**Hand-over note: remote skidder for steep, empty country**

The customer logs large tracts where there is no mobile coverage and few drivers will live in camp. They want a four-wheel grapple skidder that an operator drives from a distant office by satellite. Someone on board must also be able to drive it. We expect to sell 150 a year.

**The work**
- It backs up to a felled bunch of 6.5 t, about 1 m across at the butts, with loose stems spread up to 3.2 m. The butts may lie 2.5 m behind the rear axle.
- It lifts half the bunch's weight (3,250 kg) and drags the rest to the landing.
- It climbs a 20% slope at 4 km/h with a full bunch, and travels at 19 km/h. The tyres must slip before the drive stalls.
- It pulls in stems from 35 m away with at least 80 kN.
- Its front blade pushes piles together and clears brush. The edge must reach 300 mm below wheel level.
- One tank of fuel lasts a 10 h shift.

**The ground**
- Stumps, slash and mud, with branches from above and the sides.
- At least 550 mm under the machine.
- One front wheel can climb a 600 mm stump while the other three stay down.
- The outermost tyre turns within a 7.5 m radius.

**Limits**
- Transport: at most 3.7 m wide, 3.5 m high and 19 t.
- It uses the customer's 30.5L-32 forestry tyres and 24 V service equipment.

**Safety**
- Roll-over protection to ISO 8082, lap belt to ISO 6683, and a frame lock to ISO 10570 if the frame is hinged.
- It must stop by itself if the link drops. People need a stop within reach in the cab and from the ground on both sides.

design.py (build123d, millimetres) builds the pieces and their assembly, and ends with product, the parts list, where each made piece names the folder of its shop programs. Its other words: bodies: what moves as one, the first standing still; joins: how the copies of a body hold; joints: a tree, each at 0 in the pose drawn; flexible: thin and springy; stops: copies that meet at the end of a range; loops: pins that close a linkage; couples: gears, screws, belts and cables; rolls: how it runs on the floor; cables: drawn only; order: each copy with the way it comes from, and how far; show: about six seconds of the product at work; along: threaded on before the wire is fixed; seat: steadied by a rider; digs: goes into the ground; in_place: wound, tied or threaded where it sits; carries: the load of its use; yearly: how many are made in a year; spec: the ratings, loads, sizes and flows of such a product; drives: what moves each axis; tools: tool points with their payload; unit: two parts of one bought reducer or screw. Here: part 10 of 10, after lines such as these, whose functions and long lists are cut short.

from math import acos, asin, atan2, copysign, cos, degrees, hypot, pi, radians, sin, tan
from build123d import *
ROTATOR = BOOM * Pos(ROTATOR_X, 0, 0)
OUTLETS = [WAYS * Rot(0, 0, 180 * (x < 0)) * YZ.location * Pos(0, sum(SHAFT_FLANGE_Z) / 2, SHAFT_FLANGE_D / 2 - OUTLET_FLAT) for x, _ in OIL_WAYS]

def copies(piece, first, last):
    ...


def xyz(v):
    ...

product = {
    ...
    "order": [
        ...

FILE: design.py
        {"group": "gateway", "steps": [
            {"put": ["Gateway box-1"]},
            {"put": ["Gateway board-1"], "from": [0, 0, 1], "travel": 70},
            {"put": copies("Screw M3x8", 1, 4), "from": [0, 0, 1], "travel": 50},
            {"put": ["Gateway lid-1"], "from": [0, 0, 1], "travel": 40},
            {"put": copies("Screw M4x12", 1, 4), "from": [0, 0, 1], "travel": 50},
        ]},
        {"group": "aircon hood", "steps": [
            {"put": ["Aircon cover-1"]},
            {"put": ["Aircon lid-1"], "from": [0, 0, 1], "travel": 60},
        ]},
        {"group": "cab", "steps": [
            {"put": ["@cab shell"]},
            {"put": ["Floor grommet-1"], "from": [0, 0, 1], "travel": 40},
            {"put": copies("Grommet", 5, 6), "from": [0, 0, -1], "travel": 60},
            {"put": ["@gateway"], "path": [[0, 0, 100], [-660, 0, 0], [0, -800, 0]]},
            {"put": ["Computer-1"], "path": [[0, 0, 100], [-660, 0, 0], [0, -1300, 0]]},
            {"put": ["Machine controller-1"], "path": [[0, 0, 100], [-660, 0, 0], [0, -600, 0]]},
            {"put": ["Converter-1"], "path": [[0, 0, 100], [-660, 0, 0], [0, -1000, 0]]},
            {"put": copies("Bolt M8x16", 3, 10), "path": [[0, 0, 660], [600, 0, 0]]},
            {"put": ["Inertial sensor-1"], "path": [[0, 0, 100], [-550, 0, 0], [0, -1200, 0]]},
            {"put": ["Stop receiver-1"], "path": [[0, 0, 100], [-400, 0, 0], [0, 500, 0]]},
            {"put": copies("Bolt M6x16", 9, 10), "path": [[0, 0, 200], [-400, 0, 0], [0, 500, 0]]},
            {"put": ["Extinguisher-1"], "path": [[0, 0, 120], [-400, 0, 0], [0, -400, 0]]},
            {"put": ["Bolt M6x16-5"], "path": [[0, 0, 110], [0, -1100, 0]]},
            {"put": ["Bolt M6x16-6"], "path": [[0, 0, 50], [0, -370, 0], [0, 0, -100]]},
            {"put": ["Bolt M6x16-7"], "path": [[0, 0, 200], [-1200, 0, 0]]},
            {"put": ["Bolt M6x16-8"], "path": [[0, 0, 50], [0, 520, 0], [0, 0, -100]]},
            {"group": "seat set", "steps": [
                {"put": ["Seat base-1", "Seat-1"]},
                {"put": ["Seat belt-1"], "from": [-1, 0, 0], "travel": 380},
                {"put": ["Bolt M12x25-47"], "from": [0, -1, 0], "travel": 120},
                {"put": ["Bolt M12x25-48"], "from": [0, 1, 0], "travel": 120},
            ]},
            {"put": ["@seat set"], "path": [[0, 0, 100], [-180, 0, 0], [0, -1200, 0]]},
            {"put": ["Console-1"], "path": [[100, 0, 100], [0, -1200, 0]]},
            {"put": ["Bolt M10x20-1", "Bolt M10x20-3", "Bolt M10x20-5"], "path": [[0, 0, 120], [0, -700, 0]]},
            {"put": ["Bolt M10x20-2", "Bolt M10x20-4", "Bolt M10x20-6"], "path": [[0, 0, 120], [0, 700, 0]]},
            {"put": ["Stop station-1", "Stop button-1"], "path": [[-42.26, 0, 90.63], [0, -1000, 0]]},
            {"put": copies("Bolt M6x12", 3, 4), "path": [[-42.26, 0, 90.63], [0, -1000, 0]]},
            {"put": ["Windscreen gasket-1"], "from": [-1, 0, 0], "travel": 270},
            {"put": ["Back gasket-1"], "from": [1, 0, 0], "travel": 160},
            {"put": ["Quarter gasket-1"], "from": [0, -1, 0], "travel": 300},
            {"put": ["Quarter gasket-2"], "from": [0, 1, 0], "travel": 300},
            {"put": copies("Pane spacer", 1, 14), "from": [-0.9833, 0, -0.1822], "travel": 40},
            {"put": copies("Pane spacer", 15, 22), "from": [0.9863, 0, -0.165], "travel": 40},
            {"put": copies("Pane spacer", 23, 28), "from": [0.4695, -0.8829, 0], "travel": 40},
            {"put": copies("Pane spacer", 29, 34), "from": [0.4695, 0.8829, 0], "travel": 40},
            {"put": ["Windscreen-1"], "from": [-0.9833, 0, -0.1822], "travel": 40},
            {"put": ["Windscreen bezel-1"], "from": [0, 1, 0], "travel": 1310},
            {"put": copies("Bolt M6x25", 1, 14), "from": [-0.9833, 0, -0.1822], "travel": 60},
            {"put": ["Back pane-1"], "from": [0.9863, 0, -0.165], "travel": 40},
            {"put": ["Back bezel-1"], "from": [1, 0, 0], "travel": 160},
            {"put": copies("Bolt M6x25", 15, 22), "from": [0.9863, 0, -0.165], "travel": 60},
            {"put": ["Quarter pane-1"], "from": [0.4695, -0.8829, 0], "travel": 40},
            {"put": ["Quarter pane-2"], "from": [0.4695, 0.8829, 0], "travel": 40},
            {"put": ["Quarter bezel-1"], "from": [0.4695, -0.8829, 0], "travel": 120},
            {"put": ["Quarter bezel-2"], "from": [0.4695, 0.8829, 0], "travel": 120},
            {"put": copies("Bolt M6x25", 23, 28), "from": [0.4695, -0.8829, 0], "travel": 60},
            {"put": copies("Bolt M6x25", 29, 34), "from": [0.4695, 0.8829, 0], "travel": 60},
            {"put": ["Wiper motor-1"], "path": [[98.33, 0, 18.22], [500, 0, -200], [0, -900, 0]]},
            {"put": ["Wiper motor-2"], "path": [[-98.63, 0, 16.5], [-800, 0, -60], [0, -900, 0]]},
            {"put": copies("Bolt M6x25", 35, 36), "from": [-0.9833, 0, -0.1822], "travel": 300},
            {"put": copies("Bolt M6x25", 37, 38), "from": [0.9863, 0, -0.165], "travel": 200},
            {"put": ["Wiper arm-1"], "from": [-0.9833, 0, -0.1822], "travel": 300},
            {"put": ["Wiper arm-2"], "from": [0.9863, 0, -0.165], "travel": 200},
            {"put": ["Air conditioner-1"], "from": [0.9863, 0, -0.165], "travel": 300},
            {"put": copies("Bolt M8x12", 9, 12), "from": [0.9863, 0, -0.165], "travel": 300},
            {"put": ["@aircon hood"], "from": [0.9863, 0, -0.165], "travel": 300},
            {"put": copies("Bolt M8x12", 13, 16), "from": [0.9863, 0, -0.165], "travel": 300},
            {"put": copies("Camera", 1, 2), "from": [-1, 0, 0], "travel": 80},
            {"put": copies("Camera", 3, 4), "from": [1, 0, 0], "travel": 80},
            {"put": ["Camera-5"], "from": [0, -1, 0], "travel": 80},
            {"put": ["Camera-6"], "from": [0, 1, 0], "travel": 80},
            {"put": copies("Bolt M6x12", 9, 12), "from": [-1, 0, 0], "travel": 50},
            {"put": copies("Bolt M6x12", 13, 16), "from": [1, 0, 0], "travel": 50},
            {"put": copies("Bolt M6x12", 17, 18), "from": [0, -1, 0], "travel": 50},
            {"put": copies("Bolt M6x12", 19, 20), "from": [0, 1, 0], "travel": 50},
            {"put": ["Work lamp-1"], "from": [-1, 0, 0], "travel": 70},
            {"put": ["Work lamp-2"], "from": [-1, 0, 0], "travel": 80},
            {"put": ["Work lamp-3"], "from": [0.4691, -0.8831, 0], "travel": 80},
            {"put": ["Work lamp-4"], "from": [0.4691, 0.8831, 0], "travel": 80},
            {"put": ["Beacon-1"], "from": [1, 0, 0], "travel": 70},
            {"put": copies("Bolt M6x12", 21, 24), "from": [-1, 0, 0], "travel": 50},
            {"put": copies("Bolt M6x12", 25, 26), "from": [0.4691, -0.8831, 0], "travel": 50},
            {"put": copies("Bolt M6x12", 27, 28), "from": [0.4691, 0.8831, 0], "travel": 50},
            {"put": copies("Bolt M6x12", 29, 30), "from": [1, 0, 0], "travel": 50},
            {"put": ["Lidar-1"], "from": [0, 1, 0], "travel": 840},
            {"put": copies("Bolt M6x16", 11, 12), "from": [0, 0, -1], "travel": 50},
        ]},
        {"put": copies("Cab mount", 1, 4), "from": [0, 0, 1], "travel": 140},
        {"put": ["@cab"], "from": [0, 0, 1], "travel": 40},
        {"put": ["Rebound cushion-1"], "path": [[0, 0, -55], [25, 0, 0], [0, -320, 0]]},
        {"put": ["Rebound cushion-2"], "path": [[0, 0, -55], [25, 0, 0], [0, 320, 0]]},
        {"put": ["Rebound cushion-3"], "path": [[0, 0, -55], [-80, 0, 0], [0, -320, 0]]},
        {"put": ["Rebound cushion-4"], "path": [[0, 0, -55], [-80, 0, 0], [0, 320, 0]]},
        {"put": ["Mount washer-1"], "path": [[0, 0, -35], [25, 0, 0], [0, -320, 0]]},
        {"put": ["Mount washer-2"], "path": [[0, 0, -35], [25, 0, 0], [0, 320, 0]]},
        {"put": ["Mount washer-3"], "path": [[0, 0, -35], [-80, 0, 0], [0, -320, 0]]},
        {"put": ["Mount washer-4"], "path": [[0, 0, -35], [-80, 0, 0], [0, 320, 0]]},
        {"put": ["Bolt M24x200-1", "Bolt M24x200-3"], "path": [[0, 0, 300], [0, -200, 0]]},
        {"put": ["Bolt M24x200-2", "Bolt M24x200-4"], "path": [[0, 0, 300], [0, 200, 0]]},
        {"put": ["Lock nut M24-1"], "path": [[0, 0, -45], [25, 0, 0], [0, -320, 0]]},
        {"put": ["Lock nut M24-2"], "path": [[0, 0, -45], [25, 0, 0], [0, 320, 0]]},
        {"put": ["Lock nut M24-3"], "path": [[0, 0, -45], [-80, 0, 0], [0, -320, 0]]},
        {"put": ["Lock nut M24-4"], "path": [[0, 0, -45], [-80, 0, 0], [0, 320, 0]]},
        {"put": ["Step box cover-1"], "from": [0, -1, 0], "travel": 60},
        {"put": ["Step box cover-2"], "from": [0, 1, 0], "travel": 60},
        {"put": copies("Bolt M8x12", 1, 4), "from": [0, -1, 0], "travel": 50},
        {"put": copies("Bolt M8x12", 5, 8), "from": [0, 1, 0], "travel": 50},
        {"put": ["Stop station-2", "Stop button-2"], "from": [0, -1, 0], "travel": 80},
        {"put": ["Stop station-3", "Stop button-3"], "from": [0, 1, 0], "travel": 80},
        {"put": copies("Bolt M6x12", 5, 6), "from": [0, -1, 0], "travel": 100},
        {"put": copies("Bolt M6x12", 7, 8), "from": [0, 1, 0], "travel": 100},
        {"group": "left door leaf", "steps": [
            {"put": ["Door-1"]},
            {"put": ["Door hinge lug-1"], "from": [0, 0, 1], "travel": 920},
            {"put": ["Door hinge lug-2"], "from": [0, 0, 1], "travel": 180},
        ]},
        {"group": "left door set", "steps": [
            {"put": ["@left door leaf"]},
            {"put": ["Door seal-1"], "from": [0, 0, 1], "travel": 1370},
        ]},
        {"put": ["@left door set"], "from": [0, -1, 0], "travel": 70},
        {"put": copies("Bolt M12x50", 1, 2), "from": [0, 0, 1], "travel": 90},
        {"put": copies("Lock nut M12", 1, 2), "from": [0, 0, -1], "travel": 50},
        {"put": ["Latch body-1", "Latch handle-1"], "from": [0, -1, 0], "travel": 50},
        {"put": ["Latch tongue-1"], "path": [[0, 330, 0], [0, 0, 850], [0, -500, 0]]},
        {"put": copies("Bolt M6x12", 37, 38), "from": [0, -1, 0], "travel": 50},
        {"put": ["Door gasket-1"], "from": [0, -1, 0], "travel": 40},
        {"put": copies("Pane spacer", 35, 42), "from": [0, -1, 0], "travel": 40},
        {"put": ["Door pane-1"], "from": [0, -1, 0], "travel": 40},
        {"put": ["Door screen-1"], "from": [0, -1, 0], "travel": 40},
        {"put": copies("Bolt M6x25", 39, 46), "from": [0, -1, 0], "travel": 60},
        {"group": "right door leaf", "steps": [
            {"put": ["Door-2"]},
            {"put": ["Door hinge lug-3"], "from": [0, 0, -1], "travel": 500},
            {"put": ["Door hinge lug-4"], "from": [0, 0, 1], "travel": 180},
        ]},
        {"group": "right door set", "steps": [
            {"put": ["@right door leaf"]},
            {"put": ["Door seal-2"], "from": [0, 0, 1], "travel": 1370},
        ]},
        {"put": ["@right door set"], "from": [0, 1, 0], "travel": 70},
        {"put": copies("Bolt M12x50", 3, 4), "from": [0, 0, 1], "travel": 90},
        {"put": copies("Lock nut M12", 3, 4), "from": [0, 0, -1], "travel": 50},
        {"put": ["Latch body-2", "Latch handle-2"], "from": [0, 1, 0], "travel": 50},
        {"put": ["Latch tongue-2"], "path": [[0, -330, 0], [0, 0, 850], [0, 500, 0]]},
        {"put": copies("Bolt M6x12", 39, 40), "from": [0, 1, 0], "travel": 50},
        {"put": ["Door gasket-2"], "from": [0, 1, 0], "travel": 40},
        {"put": copies("Pane spacer", 43, 50), "from": [0, 1, 0], "travel": 40},
        {"put": ["Door pane-2"], "from": [0, 1, 0], "travel": 40},
        {"put": ["Door screen-2"], "from": [0, 1, 0], "travel": 40},
        {"put": copies("Bolt M6x25", 47, 54), "from": [0, 1, 0], "travel": 60},
        {"group": "cowl", "steps": [
            {"put": ["Left cowl-1"]},
            {"put": ["Right cowl-1"], "from": [0, 0, 1], "travel": 1000},
        ]},
        {"put": ["@cowl"], "from": [-1, 0, 0], "travel": 1035},
        {"put": copies("Bolt M12x20", 19, 22), "from": [0, 0, 1], "travel": 60},
        {"group": "nose", "steps": [
            {"put": ["Nose front-1"]},
            {"put": copies("Weld nut M10", 1, 6), "from": [1, 0, 0], "travel": 40},
            {"put": ["Left nose side-1"], "from": [0, 0, 1], "travel": 860},
            {"put": ["Right nose side-1"], "from": [0, 0, 1], "travel": 860},
            {"put": ["Cooler baffle-1"], "from": [1, 0, 0], "travel": 340},
            {"put": ["Nose top-1"], "from": [-0.1298, 0, 0.9915], "travel": 40},
            {"put": copies("Weld nut M12", 1, 4), "from": [0.1298, 0, -0.9915], "travel": 40},
        ]},
        {"put": ["@nose"], "from": [0, 0, 1], "travel": 40},
        {"put": ["Bolt M12x20-23"], "path": [[0, 0, 150], [0, 150, 0], [-300, 0, 0]]},
        {"put": ["Bolt M12x20-24"], "path": [[0, 0, 150], [0, -150, 0], [-300, 0, 0]]},
        {"put": copies("Bolt M12x20", 25, 26), "path": [[0, 0, 60], [1030, 0, 0], [0, 0, 1700]]},
        {"put": ["Grille-1"], "from": [0, 1, 0], "travel": 930},
        {"put": copies("Bolt M10x20", 7, 12), "from": [-1, 0, 0], "travel": 60},
        {"group": "left hood side", "steps": [
            {"put": ["Left hood frame-1"]},
            {"put": copies("Weld nut M10", 7, 19), "from": [0, 0.9962, -0.0872], "travel": 90},
            {"put": copies("Hood hinge lug", 1, 8), "from": [0, -0.9962, 0.0872], "travel": 120},
        ]},
        {"put": ["@left hood side"], "from": [0, 0, 1], "travel": 40},
        {"group": "right hood side", "steps": [
            {"put": ["Right hood frame-1"]},
            {"put": copies("Weld nut M10", 20, 32), "from": [0, -0.9962, -0.0872], "travel": 90},
            {"put": copies("Hood hinge lug", 9, 16), "from": [0, 0.9962, 0.0872], "travel": 120},
        ]},
        {"put": ["@right hood side"], "from": [0, 0, 1], "travel": 40},
        {"put": copies("Bolt M12x20", 27, 32), "from": [0, 0, 1], "travel": 60},
        {"group": "left front bay leaf", "steps": [
            {"put": ["Front engine door-1"]},
            {"put": copies("Engine door lug", 1, 2), "from": [0, -0.9962, 0.0872], "travel": 60},
        ]},
        {"group": "left front bay door set", "steps": [
            {"put": ["@left front bay leaf"]},
            {"put": ["Engine door seal-1"], "from": [0, 0.9962, -0.0872], "travel": 40},
            {"put": ["Latch gasket-1"], "from": [0, -0.9962, 0.0872], "travel": 60},
            {"put": ["Latch body-3", "Latch handle-3"], "from": [0, -0.9962, 0.0872], "travel": 80},
            {"put": copies("Bolt M6x12", 41, 42), "from": [0, -0.9962, 0.0872], "travel": 60},
        ]},
        {"put": ["@left front bay door set"], "from": [0, -0.9962, 0.0872], "travel": 80},
        {"put": copies("Bolt M12x50", 5, 6), "path": [[0, 5.23, 59.77], [0, -150, 0]]},
        {"put": copies("Lock nut M12", 5, 6), "path": [[0, -2.18, -24.9], [0, -150, 0]]},
        {"put": ["Latch tongue-3"], "path": [[0, 9.962, -0.872], [60, 0, 0], [0, 35, 400]]},
        {"group": "left rear bay leaf", "steps": [
            {"put": ["Rear engine door-1"]},
            {"put": copies("Engine door lug", 3, 4), "from": [0, -0.9962, 0.0872], "travel": 60},
        ]},
        {"group": "left rear bay door set", "steps": [
            {"put": ["@left rear bay leaf"]},
            {"put": ["Engine door seal-2"], "from": [0, 0.9962, -0.0872], "travel": 40},
            {"put": ["Latch gasket-2"], "from": [0, -0.9962, 0.0872], "travel": 60},
            {"put": ["Latch body-4", "Latch handle-4"], "from": [0, -0.9962, 0.0872], "travel": 80},
            {"put": copies("Bolt M6x12", 43, 44), "from": [0, -0.9962, 0.0872], "travel": 60},
        ]},
        {"put": ["@left rear bay door set"], "from": [0, -0.9962, 0.0872], "travel": 80},
        {"put": copies("Bolt M12x50", 7, 8), "path": [[0, 5.23, 59.77], [0, -150, 0]]},
        {"put": copies("Lock nut M12", 7, 8), "path": [[0, -2.18, -24.9], [0, -150, 0]]},
        {"put": ["Latch tongue-4"], "path": [[0, 9.962, -0.872], [60, 0, 0], [0, 35, 400]]},
        {"group": "right front bay leaf", "steps": [
            {"put": ["Front engine door-2"]},
            {"put": copies("Engine door lug", 5, 6), "from": [0, 0.9962, 0.0872], "travel": 60},
        ]},
        {"group": "right front bay door set", "steps": [
            {"put": ["@right front bay leaf"]},
            {"put": ["Engine door seal-3"], "from": [0, -0.9962, -0.0872], "travel": 40},
            {"put": ["Latch gasket-3"], "from": [0, 0.9962, 0.0872], "travel": 60},
            {"put": ["Latch body-5", "Latch handle-5"], "from": [0, 0.9962, 0.0872], "travel": 80},
            {"put": copies("Bolt M6x12", 45, 46), "from": [0, 0.9962, 0.0872], "travel": 60},
        ]},
        {"put": ["@right front bay door set"], "from": [0, 0.9962, 0.0872], "travel": 80},
        {"put": copies("Bolt M12x50", 9, 10), "path": [[0, -5.23, 59.77], [0, 150, 0]]},
        {"put": copies("Lock nut M12", 9, 10), "path": [[0, 2.18, -24.9], [0, 150, 0]]},
        {"put": ["Latch tongue-5"], "path": [[0, -9.962, -0.872], [60, 0, 0], [0, -35, 400]]},
        {"group": "right rear bay leaf", "steps": [
            {"put": ["Rear engine door-2"]},
            {"put": copies("Engine door lug", 7, 8), "from": [0, 0.9962, 0.0872], "travel": 60},
        ]},
        {"group": "right rear bay door set", "steps": [
            {"put": ["@right rear bay leaf"]},
            {"put": ["Engine door seal-4"], "from": [0, -0.9962, -0.0872], "travel": 40},
            {"put": ["Latch gasket-4"], "from": [0, 0.9962, 0.0872], "travel": 60},
            {"put": ["Latch body-6", "Latch handle-6"], "from": [0, 0.9962, 0.0872], "travel": 80},
            {"put": copies("Bolt M6x12", 47, 48), "from": [0, 0.9962, 0.0872], "travel": 60},
        ]},
        {"put": ["@right rear bay door set"], "from": [0, 0.9962, 0.0872], "travel": 80},
        {"put": copies("Bolt M12x50", 11, 12), "path": [[0, -5.23, 59.77], [0, 150, 0]]},
        {"put": copies("Lock nut M12", 11, 12), "path": [[0, 2.18, -24.9], [0, 150, 0]]},
        {"put": ["Latch tongue-6"], "path": [[0, -9.962, -0.872], [60, 0, 0], [0, -35, 400]]},
        {"put": ["Hood top-1"], "from": [0, 0, 1], "travel": 90},
        {"put": copies("Bolt M10x20", 13, 17), "from": [0, -0.9962, 0.0872], "travel": 60},
        {"put": copies("Bolt M10x20", 18, 22), "from": [0, 0.9962, 0.0872], "travel": 60},
        {"put": ["Front engine panel-1"], "from": [0, -1, 0], "travel": 100},
        {"put": ["Front engine panel-2"], "from": [0, 1, 0], "travel": 100},
        {"put": ["Rear engine panel-1"], "from": [0, -1, 0], "travel": 100},
        {"put": ["Rear engine panel-2"], "from": [0, 1, 0], "travel": 100},
        {"put": copies("Bolt M10x20", 23, 30), "from": [0, -0.9962, 0.0872], "travel": 60},
        {"put": copies("Bolt M10x20", 31, 38), "from": [0, 0.9962, 0.0872], "travel": 60},
        {"put": ["Precleaner-1"], "from": [0, 0, 1], "travel": 60},
        {"group": "exhaust", "steps": [
            {"put": ["Exhaust flange-1"]},
            {"put": ["Exhaust pipe-1"], "from": [0, 0, 1], "travel": 40},
        ]},
        {"put": ["@exhaust"], "from": [0, 0, 1], "travel": 40},
        {"put": copies("Bolt M10x20", 39, 40), "from": [0, 0, 1], "travel": 60},
        {"group": "limb risers", "steps": [
            {"put": ["Riser foot-1"]},
            {"put": ["Limb riser-1"], "from": [0.922, -0.1206, 0.3678], "travel": 70},
            {"put": ["Limb riser-2"], "from": [0.922, 0.1206, 0.3678], "travel": 70},
            {"put": copies("Riser head plate", 1, 2), "from": [0, 0, 1], "travel": 130},
        ]},
        {"group": "limb riser set", "steps": [
            {"put": ["@limb risers"]},
            {"put": copies("Riser buffer", 1, 2), "from": [1, 0, 0], "travel": 60},
        ]},
        {"put": ["@limb riser set"], "from": [-1, 0, 0], "travel": 2110},
        {"put": copies("Bolt M12x30", 45, 48), "from": [-0.1298, 0, 0.9915], "travel": 70},
        {"put": copies("Bolt M16x30", 17, 18), "path": [[80, 0, 0], [0, 0, 200]]},
        {"group": "roof", "steps": [
            {"put": ["Roof plate-1"]},
            {"put": ["Satellite antenna-1"], "from": [0, 0, 1], "travel": 40},
            {"put": ["GPS receiver-1"], "from": [0, 0, 1], "travel": 40},
            {"put": copies("Bolt M6x12", 31, 36), "from": [0, 0, 1], "travel": 50},
        ]},
        {"put": ["@roof"], "from": [0, 0, 1], "travel": 40},
        {"put": copies("Bolt M12x25", 9, 16), "from": [0, 0, 1], "travel": 60},
        {"put": ["Blade barrel-1", "Blade rod-1"], "from": [-0.9799, 0, 0.1993], "travel": 1340},
        {"put": ["Blade barrel-2", "Blade rod-2"], "from": [-0.9799, 0, 0.1993], "travel": 1340},
        {"put": ["Long cylinder pin-1"], "path": [[0, 210, 0], [120, 0, 0], [0, 0, -700]]},
        {"put": ["Long cylinder pin-2"], "path": [[0, -210, 0], [120, 0, 0], [0, 0, -700]]},
        {"put": copies("Small keeper", 5, 6), "from": [1, 0, 0], "travel": 360},
        {"put": ["Bolt M12x25-17"], "from": [0, -1, 0], "travel": 70},
        {"put": ["Bolt M12x25-18"], "from": [0, 1, 0], "travel": 70},
        {"group": "blade weldment", "steps": [
            {"put": ["Mouldboard-1"]},
            {"put": ["Blade diaphragm-1"], "from": [0, -1, 0], "travel": 720},
            {"put": ["Blade diaphragm-2"], "from": [0, 1, 0], "travel": 720},
            {"put": ["Blade diaphragm-3"], "from": [0, -1, 0], "travel": 630},
            {"put": ["Blade diaphragm-4"], "from": [0, 1, 0], "travel": 630},
            {"put": ["Blade box-1"], "from": [0, 1, 0], "travel": 2440},
            {"put": copies("Blade end plate", 1, 2), "from": [0, 0, 1], "travel": 680},
            {"put": ["Cutting edge-1"], "from": [-0.7526, 0, 0.6585], "travel": 160},
            {"put": copies("Blade rib", 1, 2), "from": [0, 0, 1], "travel": 380},
            {"put": copies("Push arm side", 1, 2), "from": [0, 0, 1], "travel": 1000},
            {"put": copies("Push arm top", 1, 2), "from": [0, 0, 1], "travel": 790},
            {"put": copies("Push arm bottom", 1, 2), "from": [0, 0, -1], "travel": 470},
            {"put": copies("Push arm side", 3, 4), "from": [0, 0, 1], "travel": 1000},
            {"put": ["Pivot boss-1"], "from": [0, -1, 0], "travel": 140},
            {"put": ["Pivot boss-2"], "from": [0, 1, 0], "travel": 140},
            {"put": copies("Blade cylinder lug", 1, 4), "from": [0, 0, 1], "travel": 420},
            {"put": copies("Blade horn", 1, 2), "from": [0, 0, 1], "travel": 190},
            {"put": copies("Log deflector", 1, 2), "from": [0.2711, 0, 0.9625], "travel": 40},
        ]},
        {"group": "blade set", "steps": [
            {"put": ["@blade weldment"]},
            {"put": ["Pivot bush-1", "Pivot bush-4"], "from": [0, -1, 0], "travel": 60},
            {"put": ["Pivot bush-2"], "from": [0, 1, 0], "travel": 70},
            {"put": ["Pivot bush-3"], "from": [0, 1, 0], "travel": 60},
            {"put": copies("Grease nipple", 5, 6), "from": [0, 0, 1], "travel": 40},
        ]},
        {"put": ["@blade set"], "from": [-1, 0, 0], "travel": 1240},
        {"put": copies("Pin shim", 1, 4), "from": [0, 0, -1], "travel": 400},
        {"put": ["Main pin-1"], "from": [0, 1, 0], "travel": 210},
        {"put": ["Main pin-2"], "from": [0, -1, 0], "travel": 210},
        {"put": ["Main keeper-1"], "path": [[0, 0, 255], [0, -900, 0]]},
        {"put": ["Main keeper-2"], "path": [[0, 0, 255], [0, 900, 0]]},
        {"put": ["Bolt M12x25-19"], "from": [0, -1, 0], "travel": 70},
        {"put": ["Bolt M12x25-20"], "from": [0, 1, 0], "travel": 70},
        {"put": ["Cylinder pin-5"], "from": [0, 1, 0], "travel": 160},
        {"put": ["Cylinder pin-6"], "from": [0, -1, 0], "travel": 160},
        {"put": ["Small keeper-7"], "path": [[-28.5, 0, 106.3], [0, -430, 0], [0, 0, 800]]},
        {"put": ["Small keeper-8"], "path": [[-28.5, 0, 106.3], [0, 430, 0], [0, 0, 800]]},
        {"put": ["Bolt M12x25-21"], "from": [0, -1, 0], "travel": 70},
        {"put": ["Bolt M12x25-22"], "from": [0, 1, 0], "travel": 70},
        {"group": "arch weldment", "steps": [
            {"put": ["Arch face-1"]},
            {"put": ["Arch window rim-1"], "from": [0.8746, 0, -0.4848], "travel": 60},
            {"put": ["Arch sill-1"], "from": [0.4848, 0, 0.8746], "travel": 980},
            {"put": [*copies("Arch bar", 1, 4), *copies("Lower arch bar", 1, 2), *copies("Upper arch bar", 1, 2)], "from": [0.4848, 0, 0.8746], "travel": 830},
            {"put": ["Arch crossbar-1"], "from": [0.4848, 0, 0.8746], "travel": 480},
            {"put": ["Arch crossbar-2"], "from": [0.4848, 0, 0.8746], "travel": 240},
            {"put": ["Arch lintel-1"], "from": [0.4848, 0, 0.8746], "travel": 150},
            {"put": copies("Arch leg plate", 1, 2), "from": [0.4848, 0, 0.8746], "travel": 1220},
            {"put": copies("Arch leg front", 1, 2), "from": [0.4848, 0, 0.8746], "travel": 980},
            {"put": ["Arch top plate-1"], "from": [0.4848, 0, 0.8746], "travel": 40},
            {"put": copies("Boom pivot lug", 1, 4), "from": [0.4848, 0, 0.8746], "travel": 40},
            {"put": copies("Pin collar", 9, 12), "path": [[0, 40, 0], [0, 0, 400]]},
            {"put": copies("Arch wing", 1, 2), "from": [0.4848, 0, 0.8746], "travel": 1240},
            {"put": ["Pivot boss-3"], "from": [0, -1, 0], "travel": 140},
            {"put": ["Pivot boss-4"], "from": [0, 1, 0], "travel": 140},
            {"put": copies("Hose guide", 3, 4), "from": [-0.8746, 0, 0.4848], "travel": 40},
        ]},
        {"group": "roller 1 set", "steps": [
            {"put": ["Fairlead roller-1"]},
            {"put": ["Roller bush-1"], "from": [-0.4848, 0, -0.8746], "travel": 70},
            {"put": ["Roller bush-2"], "from": [0.4848, 0, 0.8746], "travel": 70},
        ]},
        {"group": "roller 2 set", "steps": [
            {"put": ["Fairlead roller-2"]},
            {"put": ["Roller bush-3"], "from": [-0.4848, 0, -0.8746], "travel": 70},
            {"put": ["Roller bush-4"], "from": [0.4848, 0, 0.8746], "travel": 70},
        ]},
        {"group": "roller 3 set", "steps": [
            {"put": ["Fairlead roller-3"]},
            {"put": ["Roller bush-5"], "from": [0, 1, 0], "travel": 70},
            {"put": ["Roller bush-6"], "from": [0, -1, 0], "travel": 70},
        ]},
        {"group": "roller 4 set", "steps": [
            {"put": ["Fairlead roller-4"]},
            {"put": ["Roller bush-7"], "from": [0, 1, 0], "travel": 70},
            {"put": ["Roller bush-8"], "from": [0, -1, 0], "travel": 70},
        ]},
        {"group": "fairlead frame", "steps": [
            {"put": ["Fairlead plate-1"]},
            {"put": copies("Fairlead lug", 1, 2), "from": [-0.8746, 0, 0.4848], "travel": 60},
            {"put": copies("Fairlead lug", 3, 4), "from": [0.8746, 0, -0.4848], "travel": 60},
        ]},
        {"group": "fairlead", "steps": [
            {"put": ["@fairlead frame"]},
            {"put": ["@roller 1 set"], "from": [-0.8746, 0, 0.4848], "travel": 130},
            {"put": ["@roller 2 set"], "from": [-0.8746, 0, 0.4848], "travel": 130},
            {"put": ["@roller 3 set"], "from": [0.8746, 0, -0.4848], "travel": 130},
            {"put": ["@roller 4 set"], "from": [0.8746, 0, -0.4848], "travel": 130},
            {"put": copies("Long cylinder pin", 3, 4), "from": [0.4848, 0, 0.8746], "travel": 270},
            {"put": copies("Long cylinder pin", 5, 6), "from": [0, -1, 0], "travel": 250},
            {"put": ["Fairlead keeper-1"], "from": [-0.8746, 0, 0.4848], "travel": 120},
            {"put": ["Fairlead keeper-2"], "from": [0.8746, 0, -0.4848], "travel": 120},
            {"put": copies("Bolt M12x25", 23, 24), "from": [-0.4848, 0, -0.8746], "travel": 100},
            {"put": copies("Bolt M12x25", 25, 26), "from": [0, 1, 0], "travel": 100},
        ]},
        {"group": "arch set", "steps": [
            {"put": ["@arch weldment"]},
            {"put": ["@fairlead"], "from": [-0.8746, 0, 0.4848], "travel": 450},
            {"put": copies("Bolt M12x40", 1, 6), "from": [-0.8746, 0, 0.4848], "travel": 350},
            {"put": ["Pivot bush-5", "Pivot bush-8"], "from": [0, -1, 0], "travel": 60},
            {"put": ["Pivot bush-6"], "from": [0, 1, 0], "travel": 70},
            {"put": ["Pivot bush-7"], "from": [0, 1, 0], "travel": 60},
            {"put": copies("Grease nipple", 7, 8), "from": [1, 0, 0], "travel": 40},
        ]},
        {"put": ["@arch set"], "from": [0.4848, 0, 0.8746], "travel": 260},
        {"put": copies("Pin shim", 5, 8), "from": [-0.6, 0, 0.8], "travel": 500},
        {"put": ["Main pin-3"], "from": [0, 1, 0], "travel": 210},
        {"put": ["Main pin-4"], "from": [0, -1, 0], "travel": 210},
        {"put": copies("Main keeper", 3, 4), "from": [0, 0, -1], "travel": 150},
        {"put": ["Bolt M12x25-27"], "from": [0, -1, 0], "travel": 70},
        {"put": ["Bolt M12x25-28"], "from": [0, 1, 0], "travel": 70},
        {"put": ["Arch barrel-1", "Arch rod-1"], "from": [0, 0, 1], "travel": 820},
        {"put": ["Arch barrel-2", "Arch rod-2"], "from": [0, 0, 1], "travel": 820},
        {"put": ["Cylinder pin-7"], "from": [0, 1, 0], "travel": 160},
        {"put": ["Cylinder pin-8"], "from": [0, -1, 0], "travel": 160},
        {"put": copies("Small keeper", 9, 10), "from": [-0.9063, 0, -0.4226], "travel": 110},
        {"put": ["Bolt M12x25-29"], "from": [0, -1, 0], "travel": 70},
        {"put": ["Bolt M12x25-30"], "from": [0, 1, 0], "travel": 70},
        {"put": ["Cylinder pin-9"], "from": [0, 1, 0], "travel": 160},
        {"put": ["Cylinder pin-10"], "from": [0, -1, 0], "travel": 160},
        {"put": copies("Small keeper", 11, 12), "from": [0.8746, 0, -0.4848], "travel": 410},
        {"put": ["Bolt M12x25-31"], "from": [0, -1, 0], "travel": 70},
        {"put": ["Bolt M12x25-32"], "from": [0, 1, 0], "travel": 70},
        {"put": ["Boom barrel-1", "Boom rod-1"], "from": [0.2601, 0, 0.9656], "travel": 1350},
        {"put": ["Boom barrel-2", "Boom rod-2"], "from": [0.2601, 0, 0.9656], "travel": 1350},
        {"put": ["Plain cylinder pin-1"], "path": [[0, 150, 0], [0, 0, 300], [-500, 0, 0], [0, 0, 1500]]},
        {"put": ["Plain cylinder pin-2"], "path": [[0, -150, 0], [0, 0, 300], [-500, 0, 0], [0, 0, 1500]]},
        {"put": ["Small keeper-13"], "path": [[-87.2, 0, -239.6], [0, 20, 0], [0, 0, 160], [300, 0, 0], [0, 0, 1500]]},
        {"put": ["Small keeper-14"], "path": [[-87.2, 0, -239.6], [0, -20, 0], [0, 0, 160], [300, 0, 0], [0, 0, 1500]]},
        {"put": ["Bolt M12x25-37"], "from": [0, 1, 0], "travel": 70},
        {"put": ["Bolt M12x25-38"], "from": [0, -1, 0], "travel": 70},
        {"group": "boom weldment", "steps": [
            {"put": ["Boom top plate-1"]},
            {"put": ["Boom cheek-1"], "from": [0, -1, 0], "travel": 150},
            {"put": ["Boom cheek-2"], "from": [0, 1, 0], "travel": 150},
            {"put": ["Boom cheek-3"], "from": [0, -1, 0], "travel": 50},
            {"put": ["Boom cheek-4"], "from": [0, 1, 0], "travel": 50},
            {"put": ["Boom heel plate-1"], "from": [0.225, 0, -0.9744], "travel": 640},
            {"put": ["Left boom side-1"], "from": [0, -1, 0], "travel": 200},
            {"put": ["Right boom side-1"], "from": [0, 1, 0], "travel": 200},
            {"put": ["Boom bottom plate-1"], "from": [0.225, 0, -0.9744], "travel": 200},
            {"put": ["Rotator housing-1"], "from": [0.225, 0, -0.9744], "travel": 420},
            {"put": ["Boom end plate-1"], "from": [-0.225, 0, 0.9744], "travel": 300},
            {"put": ["Pivot boss-5"], "from": [0, -1, 0], "travel": 140},
            {"put": ["Pivot boss-6"], "from": [0, 1, 0], "travel": 140},
        ]},
        {"group": "rotator yoke", "steps": [
            {"put": ["Yoke flange-1"]},
            {"put": ["Swing saddle-1"], "from": [0, -1, 0], "travel": 130},
            {"put": ["Swing saddle-2"], "from": [0, 1, 0], "travel": 130},
            {"put": ["Swing boss-1"], "from": [0, 1, 0], "travel": 130},
        ]},
        {"group": "rotator shaft set", "steps": [
            {"put": ["Rotator shaft-1"]},
            {"put": copies("Port plug", 4, 5), "from": [0.225, 0, -0.9744], "travel": 60},
            {"put": ["Outlet elbow-1"], "from": xyz(Plane(ROTATOR * OUTLETS[0]).z_dir), "travel": 60},
            {"put": ["Outlet elbow-2"], "from": xyz(Plane(ROTATOR * OUTLETS[1]).z_dir), "travel": 60},
            {"put": ["@rotator yoke"], "from": [0.225, 0, -0.9744], "travel": 60},
            {"put": copies("Bolt M20x50", 5, 12), "from": [0.225, 0, -0.9744], "travel": 340},
        ]},
        {"group": "gear cover", "steps": [
            {"put": ["Gear cover top-1"]},
            {"put": ["Gear cover side-1"], "from": [0, -1, 0], "travel": 40},
            {"put": ["Gear cover side-2"], "from": [0, 1, 0], "travel": 40},
        ]},
        {"group": "boom set", "steps": [
            {"put": ["@boom weldment"]},
            {"put": ["Pivot bush-9", "Pivot bush-12"], "from": [0, -1, 0], "travel": 60},
            {"put": ["Pivot bush-10"], "from": [0, 1, 0], "travel": 70},
            {"put": ["Pivot bush-11"], "from": [0, 1, 0], "travel": 60},
            {"put": copies("Grease nipple", 9, 10), "from": [0.8746, 0, -0.4848], "travel": 40},
            {"put": ["Rotary gland-1"], "from": [-0.225, 0, 0.9744], "travel": 280},
            {"put": ["Gland nipple-1"], "path": [[-74.6, 64.3, -17.2], [-370, 0, 0], [0, -150, 0], [0, 0, -600]]},
            {"put": ["Gland nipple-2"], "path": [[-74.6, -64.3, -17.2], [-320, 0, 0], [0, 150, 0], [0, 0, -700]]},
            {"put": ["Bearing cup 32028-1"], "from": [0.225, 0, -0.9744], "travel": 80},
            {"put": ["Bearing cup 32028-2"], "from": [-0.225, 0, 0.9744], "travel": 60},
            {"put": ["Bearing cone 32028-1"], "from": [0.225, 0, -0.9744], "travel": 50},
            {"put": ["Bearing cone 32028-2"], "from": [-0.225, 0, 0.9744], "travel": 50},
            {"put": ["Lip seal 180-1"], "from": [0.225, 0, -0.9744], "travel": 40},
            {"put": ["@rotator shaft set"], "from": [0.225, 0, -0.9744], "travel": 480},
            {"put": ["Rotator shim-1"], "from": [-0.225, 0, 0.9744], "travel": 130},
            {"put": ["Lip seal 180-2"], "from": [-0.225, 0, 0.9744], "travel": 130},
            {"put": ["Grease nipple-11"], "path": [[-38.98, 0, -9], [0, 0, -500]]},
            {"put": ["Rotator motor-1", "Rotator motor shaft-1"], "from": [-0.225, 0, 0.9744], "travel": 200},
            {"put": copies("Bolt M12x25", 33, 36), "from": [-0.225, 0, 0.9744], "travel": 70},
            {"put": ["Rotator wheel-1"], "from": [-0.225, 0, 0.9744], "travel": 100},
            {"put": ["Tab washer-1"], "from": [-0.225, 0, 0.9744], "travel": 60},
            {"put": ["Rotator nut-1"], "from": [-0.225, 0, 0.9744], "travel": 50},
            {"put": ["Rotator pinion-1"], "from": [-0.225, 0, 0.9744], "travel": 70},
            {"put": ["End washer-3"], "from": [-0.225, 0, 0.9744], "travel": 40},
            {"put": ["Bolt M12x20-33"], "from": [-0.225, 0, 0.9744], "travel": 60},
            {"put": ["@gear cover"], "from": [-0.225, 0, 0.9744], "travel": 110},
            {"put": ["Grease nipple-12"], "from": [-0.225, 0, 0.9744], "travel": 60},
            {"put": copies("Bolt M12x20", 34, 35), "from": [-0.225, 0, 0.9744], "travel": 60},
            {"put": copies("Bolt M12x20", 36, 37), "from": [0.9744, 0, 0.225], "travel": 60},
        ]},
        {"put": ["@boom set"], "from": [-0.225, 0, 0.9744], "travel": 270},
        {"put": copies("Pin shim", 9, 12), "from": [0.8746, 0, -0.4848], "travel": 500},
        {"put": ["Main pin-5"], "from": [0, 1, 0], "travel": 190},
        {"put": ["Main pin-6"], "from": [0, -1, 0], "travel": 190},
        {"put": copies("Main keeper", 5, 6), "from": [0.8746, 0, -0.4848], "travel": 190},
        {"put": ["Bolt M12x25-39"], "from": [0, -1, 0], "travel": 70},
        {"put": ["Bolt M12x25-40"], "from": [0, 1, 0], "travel": 70},
        {"put": ["Cylinder pin-11"], "from": [0, 1, 0], "travel": 160},
        {"put": ["Cylinder pin-12"], "from": [0, -1, 0], "travel": 160},
        {"put": copies("Small keeper", 15, 16), "from": [-0.0523, 0, 0.9986], "travel": 200},
        {"put": ["Bolt M12x25-41"], "from": [0, -1, 0], "travel": 70},
        {"put": ["Bolt M12x25-42"], "from": [0, 1, 0], "travel": 70},
        {"group": "link weldment", "steps": [
            {"put": ["Link plate-1"]},
            {"put": copies("Link lug", 1, 2), "from": [0, 0, 1], "travel": 40},
            {"put": copies("Link lug", 3, 4), "from": [0, 0, -1], "travel": 40},
        ]},
        {"group": "link set", "steps": [
            {"put": ["@link weldment"]},
            {"put": ["Pivot bush-13"], "from": [0, 1, 0], "travel": 70},
            {"put": ["Pivot bush-14"], "from": [0, -1, 0], "travel": 70},
            {"put": ["Pivot bush-15"], "from": [1, 0, 0], "travel": 60},
            {"put": ["Pivot bush-16"], "from": [-1, 0, 0], "travel": 60},
            {"put": copies("Grease nipple", 13, 14), "from": [1, 0, 0], "travel": 40},
            {"put": copies("Grease nipple", 15, 16), "from": [0, 1, 0], "travel": 40},
            {"put": ["Friction disc-1", "Pin shim-13"], "from": [0, 0, 1], "travel": 180},
            {"put": ["Friction disc-2", "Pin shim-14"], "from": [0, -1, 0], "travel": 180},
            {"put": ["Friction disc-3"], "from": [0, 1, 0], "travel": 40},
            {"put": ["Friction disc-4"], "from": [1, 0, 0], "travel": 40},
            {"put": copies("Hose bush", 1, 2), "from": [0, 0, 1], "travel": 260},
            {"put": copies("Circlip", 1, 2), "from": [0, 0, -1], "travel": 220},
        ]},
        {"put": ["@link set"], "from": [1, 0, 0], "travel": 240},
        {"put": ["Swing pin-1"], "from": [0, 1, 0], "travel": 240},
        {"put": ["Spring pin-1"], "from": [1, 0, 0], "travel": 170},
        {"put": ["Pressure plate-1"], "from": [0, 1, 0], "travel": 40},
        {"put": ["Disc spring-1"], "from": [0, 1, 0], "travel": 40},
        {"put": ["Snubber shim-1"], "from": [0, 1, 0], "travel": 200},
        {"put": ["Snubber cap-1"], "from": [0, 1, 0], "travel": 50},
        {"put": copies("Bolt M12x40", 7, 9), "from": [0, 1, 0], "travel": 80},
        {"group": "head weldment", "steps": [
            {"put": ["Head top plate-1"]},
            {"put": copies("Head face", 1, 2), "from": [0, 0, 1], "travel": 520},
            {"put": ["Head bottom plate-1"], "from": [0, 0, -1], "travel": 60},
            {"put": ["Head tie-1"], "from": [0, -1, 0], "travel": 1230},
            {"put": copies("Pin collar", 13, 14), "from": [1, 0, 0], "travel": 40},
            {"put": ["Head boss-1", "Head boss-3"], "from": [1, 0, 0], "travel": 70},
            {"put": ["Head boss-2", "Head boss-4"], "from": [-1, 0, 0], "travel": 70},
            {"put": copies("Swing saddle", 3, 4), "from": [0, 0, 1], "travel": 40},
            {"put": ["Swing boss-2"], "from": [1, 0, 0], "travel": 130},
        ]},
        {"group": "left tong weldment", "steps": [
            {"put": ["Tong side-1"]},
            {"put": ["Tong back-1"], "from": [0, 0, 1], "travel": 1910},
            {"put": ["Tong throat-1"], "from": [0, 0, 1], "travel": 1800},
            {"put": ["Tong tip-1"], "from": [0, 1, 0], "travel": 220},
            {"put": ["Tong side-2"], "from": [0, 0, 1], "travel": 1600},
            {"put": ["Tong boss-1"], "from": [-1, 0, 0], "travel": 190},
            {"put": copies("Eye boss", 5, 6), "from": [0, 0, 1], "travel": 140},
        ]},
        {"group": "left tong set", "steps": [
            {"put": ["@left tong weldment"]},
            {"put": ["Pivot bush-17"], "from": [-1, 0, 0], "travel": 60},
            {"put": ["Pivot bush-18"], "from": [1, 0, 0], "travel": 60},
            {"put": ["Grease nipple-17"], "from": [0, -1, 0], "travel": 40},
        ]},
        {"group": "right tong weldment", "steps": [
            {"put": ["Tong side-3"]},
            {"put": ["Tong back-2"], "from": [0, 0, 1], "travel": 1910},
            {"put": ["Tong throat-2"], "from": [0, 0, 1], "travel": 1800},
            {"put": ["Tong tip-2"], "from": [0, -1, 0], "travel": 220},
            {"put": ["Tong side-4"], "from": [0, 0, 1], "travel": 1600},
            {"put": ["Tong boss-2"], "from": [1, 0, 0], "travel": 190},
            {"put": copies("Eye boss", 7, 8), "from": [0, 0, 1], "travel": 140},
        ]},
        {"group": "right tong set", "steps": [
            {"put": ["@right tong weldment"]},
            {"put": ["Pivot bush-19"], "from": [1, 0, 0], "travel": 60},
            {"put": ["Pivot bush-20"], "from": [-1, 0, 0], "travel": 60},
            {"put": ["Grease nipple-18"], "from": [0, 1, 0], "travel": 40},
        ]},
        {"group": "grapple", "steps": [
            {"put": ["@head weldment"]},
            {"put": ["Tong barrel-1", "Tong rod-1"], "from": [0, -0.9804, 0.1968], "travel": 1480},
            {"put": ["Tong barrel-2", "Tong rod-2"], "from": [0, 0.9804, 0.1968], "travel": 1480},
            {"put": ["@left tong set"], "from": [0, -1, 0], "travel": 780},
            {"put": ["@right tong set"], "from": [0, 1, 0], "travel": 780},
            {"put": copies("Pin shim", 15, 16), "from": [0, -1, 0], "travel": 220},
            {"put": copies("Pin shim", 17, 18), "from": [0, 1, 0], "travel": 220},
            {"put": copies("Tong pin", 1, 2), "from": [-1, 0, 0], "travel": 490},
            {"put": ["Main keeper-7"], "path": [[0, 120, 0], [150, 0, 0]]},
            {"put": ["Main keeper-8"], "path": [[0, -120, 0], [150, 0, 0]]},
            {"put": copies("Bolt M12x25", 43, 44), "from": [1, 0, 0], "travel": 70},
            {"put": ["Long cylinder pin-7"], "from": [1, 0, 0], "travel": 210},
            {"put": ["Long cylinder pin-8"], "from": [-1, 0, 0], "travel": 210},
            {"put": ["Small keeper-17"], "from": [0, -0.5, -0.866], "travel": 1430},
            {"put": ["Small keeper-18"], "from": [0, 0.5, -0.866], "travel": 1430},
            {"put": ["Bolt M12x25-45"], "from": [-1, 0, 0], "travel": 70},
            {"put": ["Bolt M12x25-46"], "from": [1, 0, 0], "travel": 70},
            {"put": copies("Head hatch", 1, 2), "from": [0, 0, 1], "travel": 490},
            {"put": copies("Bolt M12x20", 38, 41), "from": [1, 0, 0], "travel": 60},
            {"put": copies("Bolt M12x20", 42, 45), "from": [-1, 0, 0], "travel": 60},
        ]},
        {"put": ["@grapple"], "from": [0, 1, 0], "travel": 1100},
        {"put": ["Swing pin-2"], "from": [1, 0, 0], "travel": 240},

        {"put": ["Spring pin-2"], "from": [0, 1, 0], "travel": 170},
        {"put": ["Pressure plate-2"], "from": [1, 0, 0], "travel": 40},
        {"put": ["Disc spring-2"], "from": [1, 0, 0], "travel": 40},
        {"put": ["Snubber shim-2"], "from": [1, 0, 0], "travel": 200},
        {"put": ["Snubber cap-2"], "from": [1, 0, 0], "travel": 40},
        {"put": copies("Bolt M12x40", 10, 12), "from": [1, 0, 0], "travel": 80},
        {"put": ["Winch-1", "Winch drum-1"], "from": [0, 0, 1], "travel": 40},
        {"put": ["Winch rope-1"], "in_place": "wound"},
        {"put": copies("Bolt M20x45", 13, 14), "path": [[0, 0, 90], [0, -400, 0]]},
        {"put": copies("Bolt M20x45", 15, 18), "path": [[0, 0, 90], [-690, 0, 0], [0, -600, 0]]},
        {"group": "front left rim", "steps": [
            {"put": ["Rim barrel-1"]},
            {"put": ["Wheel disc-1"], "from": [0, -1, 0], "travel": 490},
            {"put": ["Rim band-1"], "from": [0, -1, 0], "travel": 470},
            {"put": ["Well wall-1"], "from": [0, -1, 0], "travel": 200},
            {"put": ["Valve guard-1"], "from": [0, -1, 0], "travel": 200},
            {"group": "front left inner seat", "steps": [
                {"put": ["Rim seat-1"]},
                {"put": ["Rim flange-1"], "from": [0, -1, 0], "travel": 130},
            ]},
            {"put": ["@front left inner seat"], "from": [0, 1, 0], "travel": 120},
            {"group": "front left outer seat", "steps": [
                {"put": ["Rim seat-2"]},
                {"put": ["Rim flange-2"], "from": [0, 1, 0], "travel": 130},
            ]},
            {"put": ["@front left outer seat"], "from": [0, -1, 0], "travel": 120},
        ]},
        {"group": "front left wheel set", "steps": [
            {"put": ["@front left rim"]},
            {"put": ["Tyre valve-1"], "path": [[0, 90, 0], [0, 0, -200]]},
            {"put": ["Tyre-1"], "from": [0, -1, 0], "travel": 800},
        ]},
        {"put": ["@front left wheel set"], "from": [0, -1, 0], "travel": 640},
        {"put": copies("Wheel nut", 1, 14), "from": [0, -1, 0], "travel": 60},
        {"group": "front right rim", "steps": [
            {"put": ["Rim barrel-2"]},
            {"put": ["Wheel disc-2"], "from": [0, 1, 0], "travel": 490},
            {"put": ["Rim band-2"], "from": [0, 1, 0], "travel": 470},
            {"put": ["Well wall-2"], "from": [0, 1, 0], "travel": 200},
            {"put": ["Valve guard-2"], "from": [0, 1, 0], "travel": 200},
            {"group": "front right inner seat", "steps": [
                {"put": ["Rim seat-3"]},
                {"put": ["Rim flange-3"], "from": [0, 1, 0], "travel": 130},
            ]},
            {"put": ["@front right inner seat"], "from": [0, -1, 0], "travel": 120},
            {"group": "front right outer seat", "steps": [
                {"put": ["Rim seat-4"]},
                {"put": ["Rim flange-4"], "from": [0, -1, 0], "travel": 130},
            ]},
            {"put": ["@front right outer seat"], "from": [0, 1, 0], "travel": 120},
        ]},
        {"group": "front right wheel set", "steps": [
            {"put": ["@front right rim"]},
            {"put": ["Tyre valve-2"], "path": [[0, -90, 0], [0, 0, 200]]},
            {"put": ["Tyre-2"], "from": [0, 1, 0], "travel": 800},
        ]},
        {"put": ["@front right wheel set"], "from": [0, 1, 0], "travel": 640},
        {"put": copies("Wheel nut", 15, 28), "from": [0, 1, 0], "travel": 60},
        {"group": "rear left rim", "steps": [
            {"put": ["Rim barrel-3"]},
            {"put": ["Wheel disc-3"], "from": [0, -1, 0], "travel": 490},
            {"put": ["Rim band-3"], "from": [0, -1, 0], "travel": 470},
            {"put": ["Well wall-3"], "from": [0, -1, 0], "travel": 200},
            {"put": ["Valve guard-3"], "from": [0, -1, 0], "travel": 200},
            {"group": "rear left inner seat", "steps": [
                {"put": ["Rim seat-5"]},
                {"put": ["Rim flange-5"], "from": [0, -1, 0], "travel": 130},
            ]},
            {"put": ["@rear left inner seat"], "from": [0, 1, 0], "travel": 120},
            {"group": "rear left outer seat", "steps": [
                {"put": ["Rim seat-6"]},
                {"put": ["Rim flange-6"], "from": [0, 1, 0], "travel": 130},
            ]},
            {"put": ["@rear left outer seat"], "from": [0, -1, 0], "travel": 120},
        ]},
        {"group": "rear left wheel set", "steps": [
            {"put": ["@rear left rim"]},
            {"put": ["Tyre valve-3"], "path": [[0, 90, 0], [0, 0, -200]]},
            {"put": ["Tyre-3"], "from": [0, -1, 0], "travel": 800},
        ]},
        {"put": ["@rear left wheel set"], "from": [0, -1, 0], "travel": 640},
        {"put": copies("Wheel nut", 29, 42), "from": [0, -1, 0], "travel": 60},
        {"group": "rear right rim", "steps": [
            {"put": ["Rim barrel-4"]},
            {"put": ["Wheel disc-4"], "from": [0, 1, 0], "travel": 490},
            {"put": ["Rim band-4"], "from": [0, 1, 0], "travel": 470},
            {"put": ["Well wall-4"], "from": [0, 1, 0], "travel": 200},
            {"put": ["Valve guard-4"], "from": [0, 1, 0], "travel": 200},
            {"group": "rear right inner seat", "steps": [
                {"put": ["Rim seat-7"]},
                {"put": ["Rim flange-7"], "from": [0, 1, 0], "travel": 130},
            ]},
            {"put": ["@rear right inner seat"], "from": [0, -1, 0], "travel": 120},
            {"group": "rear right outer seat", "steps": [
                {"put": ["Rim seat-8"]},
                {"put": ["Rim flange-8"], "from": [0, -1, 0], "travel": 130},
            ]},
            {"put": ["@rear right outer seat"], "from": [0, 1, 0], "travel": 120},
        ]},
        {"group": "rear right wheel set", "steps": [
            {"put": ["@rear right rim"]},
            {"put": ["Tyre valve-4"], "path": [[0, -90, 0], [0, 0, 200]]},
            {"put": ["Tyre-4"], "from": [0, 1, 0], "travel": 800},
        ]},
        {"put": ["@rear right wheel set"], "from": [0, 1, 0], "travel": 640},
        {"put": copies("Wheel nut", 43, 56), "from": [0, 1, 0], "travel": 60},
        {"group": "left step weldment", "steps": [
            {"put": ["Step hanger-1"]},
            {"put": ["Lower step-3"], "from": [0, 0, 1], "travel": 60},
        ]},
        {"group": "left hanging step", "steps": [
            {"put": ["@left step weldment"]},
            {"put": copies("Step belt", 1, 2), "from": [0, -1, 0], "travel": 40},
            {"put": copies("Belt clamp", 3, 4), "from": [0, -1, 0], "travel": 40},
            {"put": copies("Bolt M8x20", 9, 12), "from": [0, -1, 0], "travel": 60},
        ]},
        {"put": ["@left hanging step"], "from": [0, -1, 0], "travel": 180},
        {"put": copies("Belt clamp", 1, 2), "from": [0, -1, 0], "travel": 40},
        {"put": copies("Bolt M8x20", 5, 8), "from": [0, -1, 0], "travel": 60},
        {"group": "right step weldment", "steps": [
            {"put": ["Step hanger-2"]},
            {"put": ["Lower step-4"], "from": [0, 0, 1], "travel": 60},
        ]},
        {"group": "right hanging step", "steps": [
            {"put": ["@right step weldment"]},
            {"put": copies("Step belt", 3, 4), "from": [0, 1, 0], "travel": 40},
            {"put": copies("Belt clamp", 7, 8), "from": [0, 1, 0], "travel": 40},
            {"put": copies("Bolt M8x20", 17, 20), "from": [0, 1, 0], "travel": 60},
        ]},
        {"put": ["@right hanging step"], "from": [0, 1, 0], "travel": 180},
        {"put": copies("Belt clamp", 5, 6), "from": [0, 1, 0], "travel": 40},
        {"put": copies("Bolt M8x20", 13, 16), "from": [0, 1, 0], "travel": 60},
    ],
    "show": [
        {"move": {"front left wheel": 70, "left tong": 65, "right tong": 65, "rotator": 30, "steering": -12}, "seconds": 1.4},  # backs up to the bunch
        {"move": {"arch": 2, "boom": 6, "swing": -8, "rotator": 0, "steering": 0}, "seconds": 1},  # sets the open grapple down on it
        {"move": {"left tong": -10, "right tong": -10}, "seconds": 1},
        {"move": {"arch": -25, "boom": 22, "swing": 3}, "seconds": 1.2},  # lifts the butts and draws them in
        {"move": {"front left wheel": -20, "steering": 25, "blade": -45}, "seconds": 1.4},  # skids to the landing, clearing the trail
        {"move": {"front left wheel": -70, "steering": 0, "blade": 0}, "seconds": 1},
    ],
}
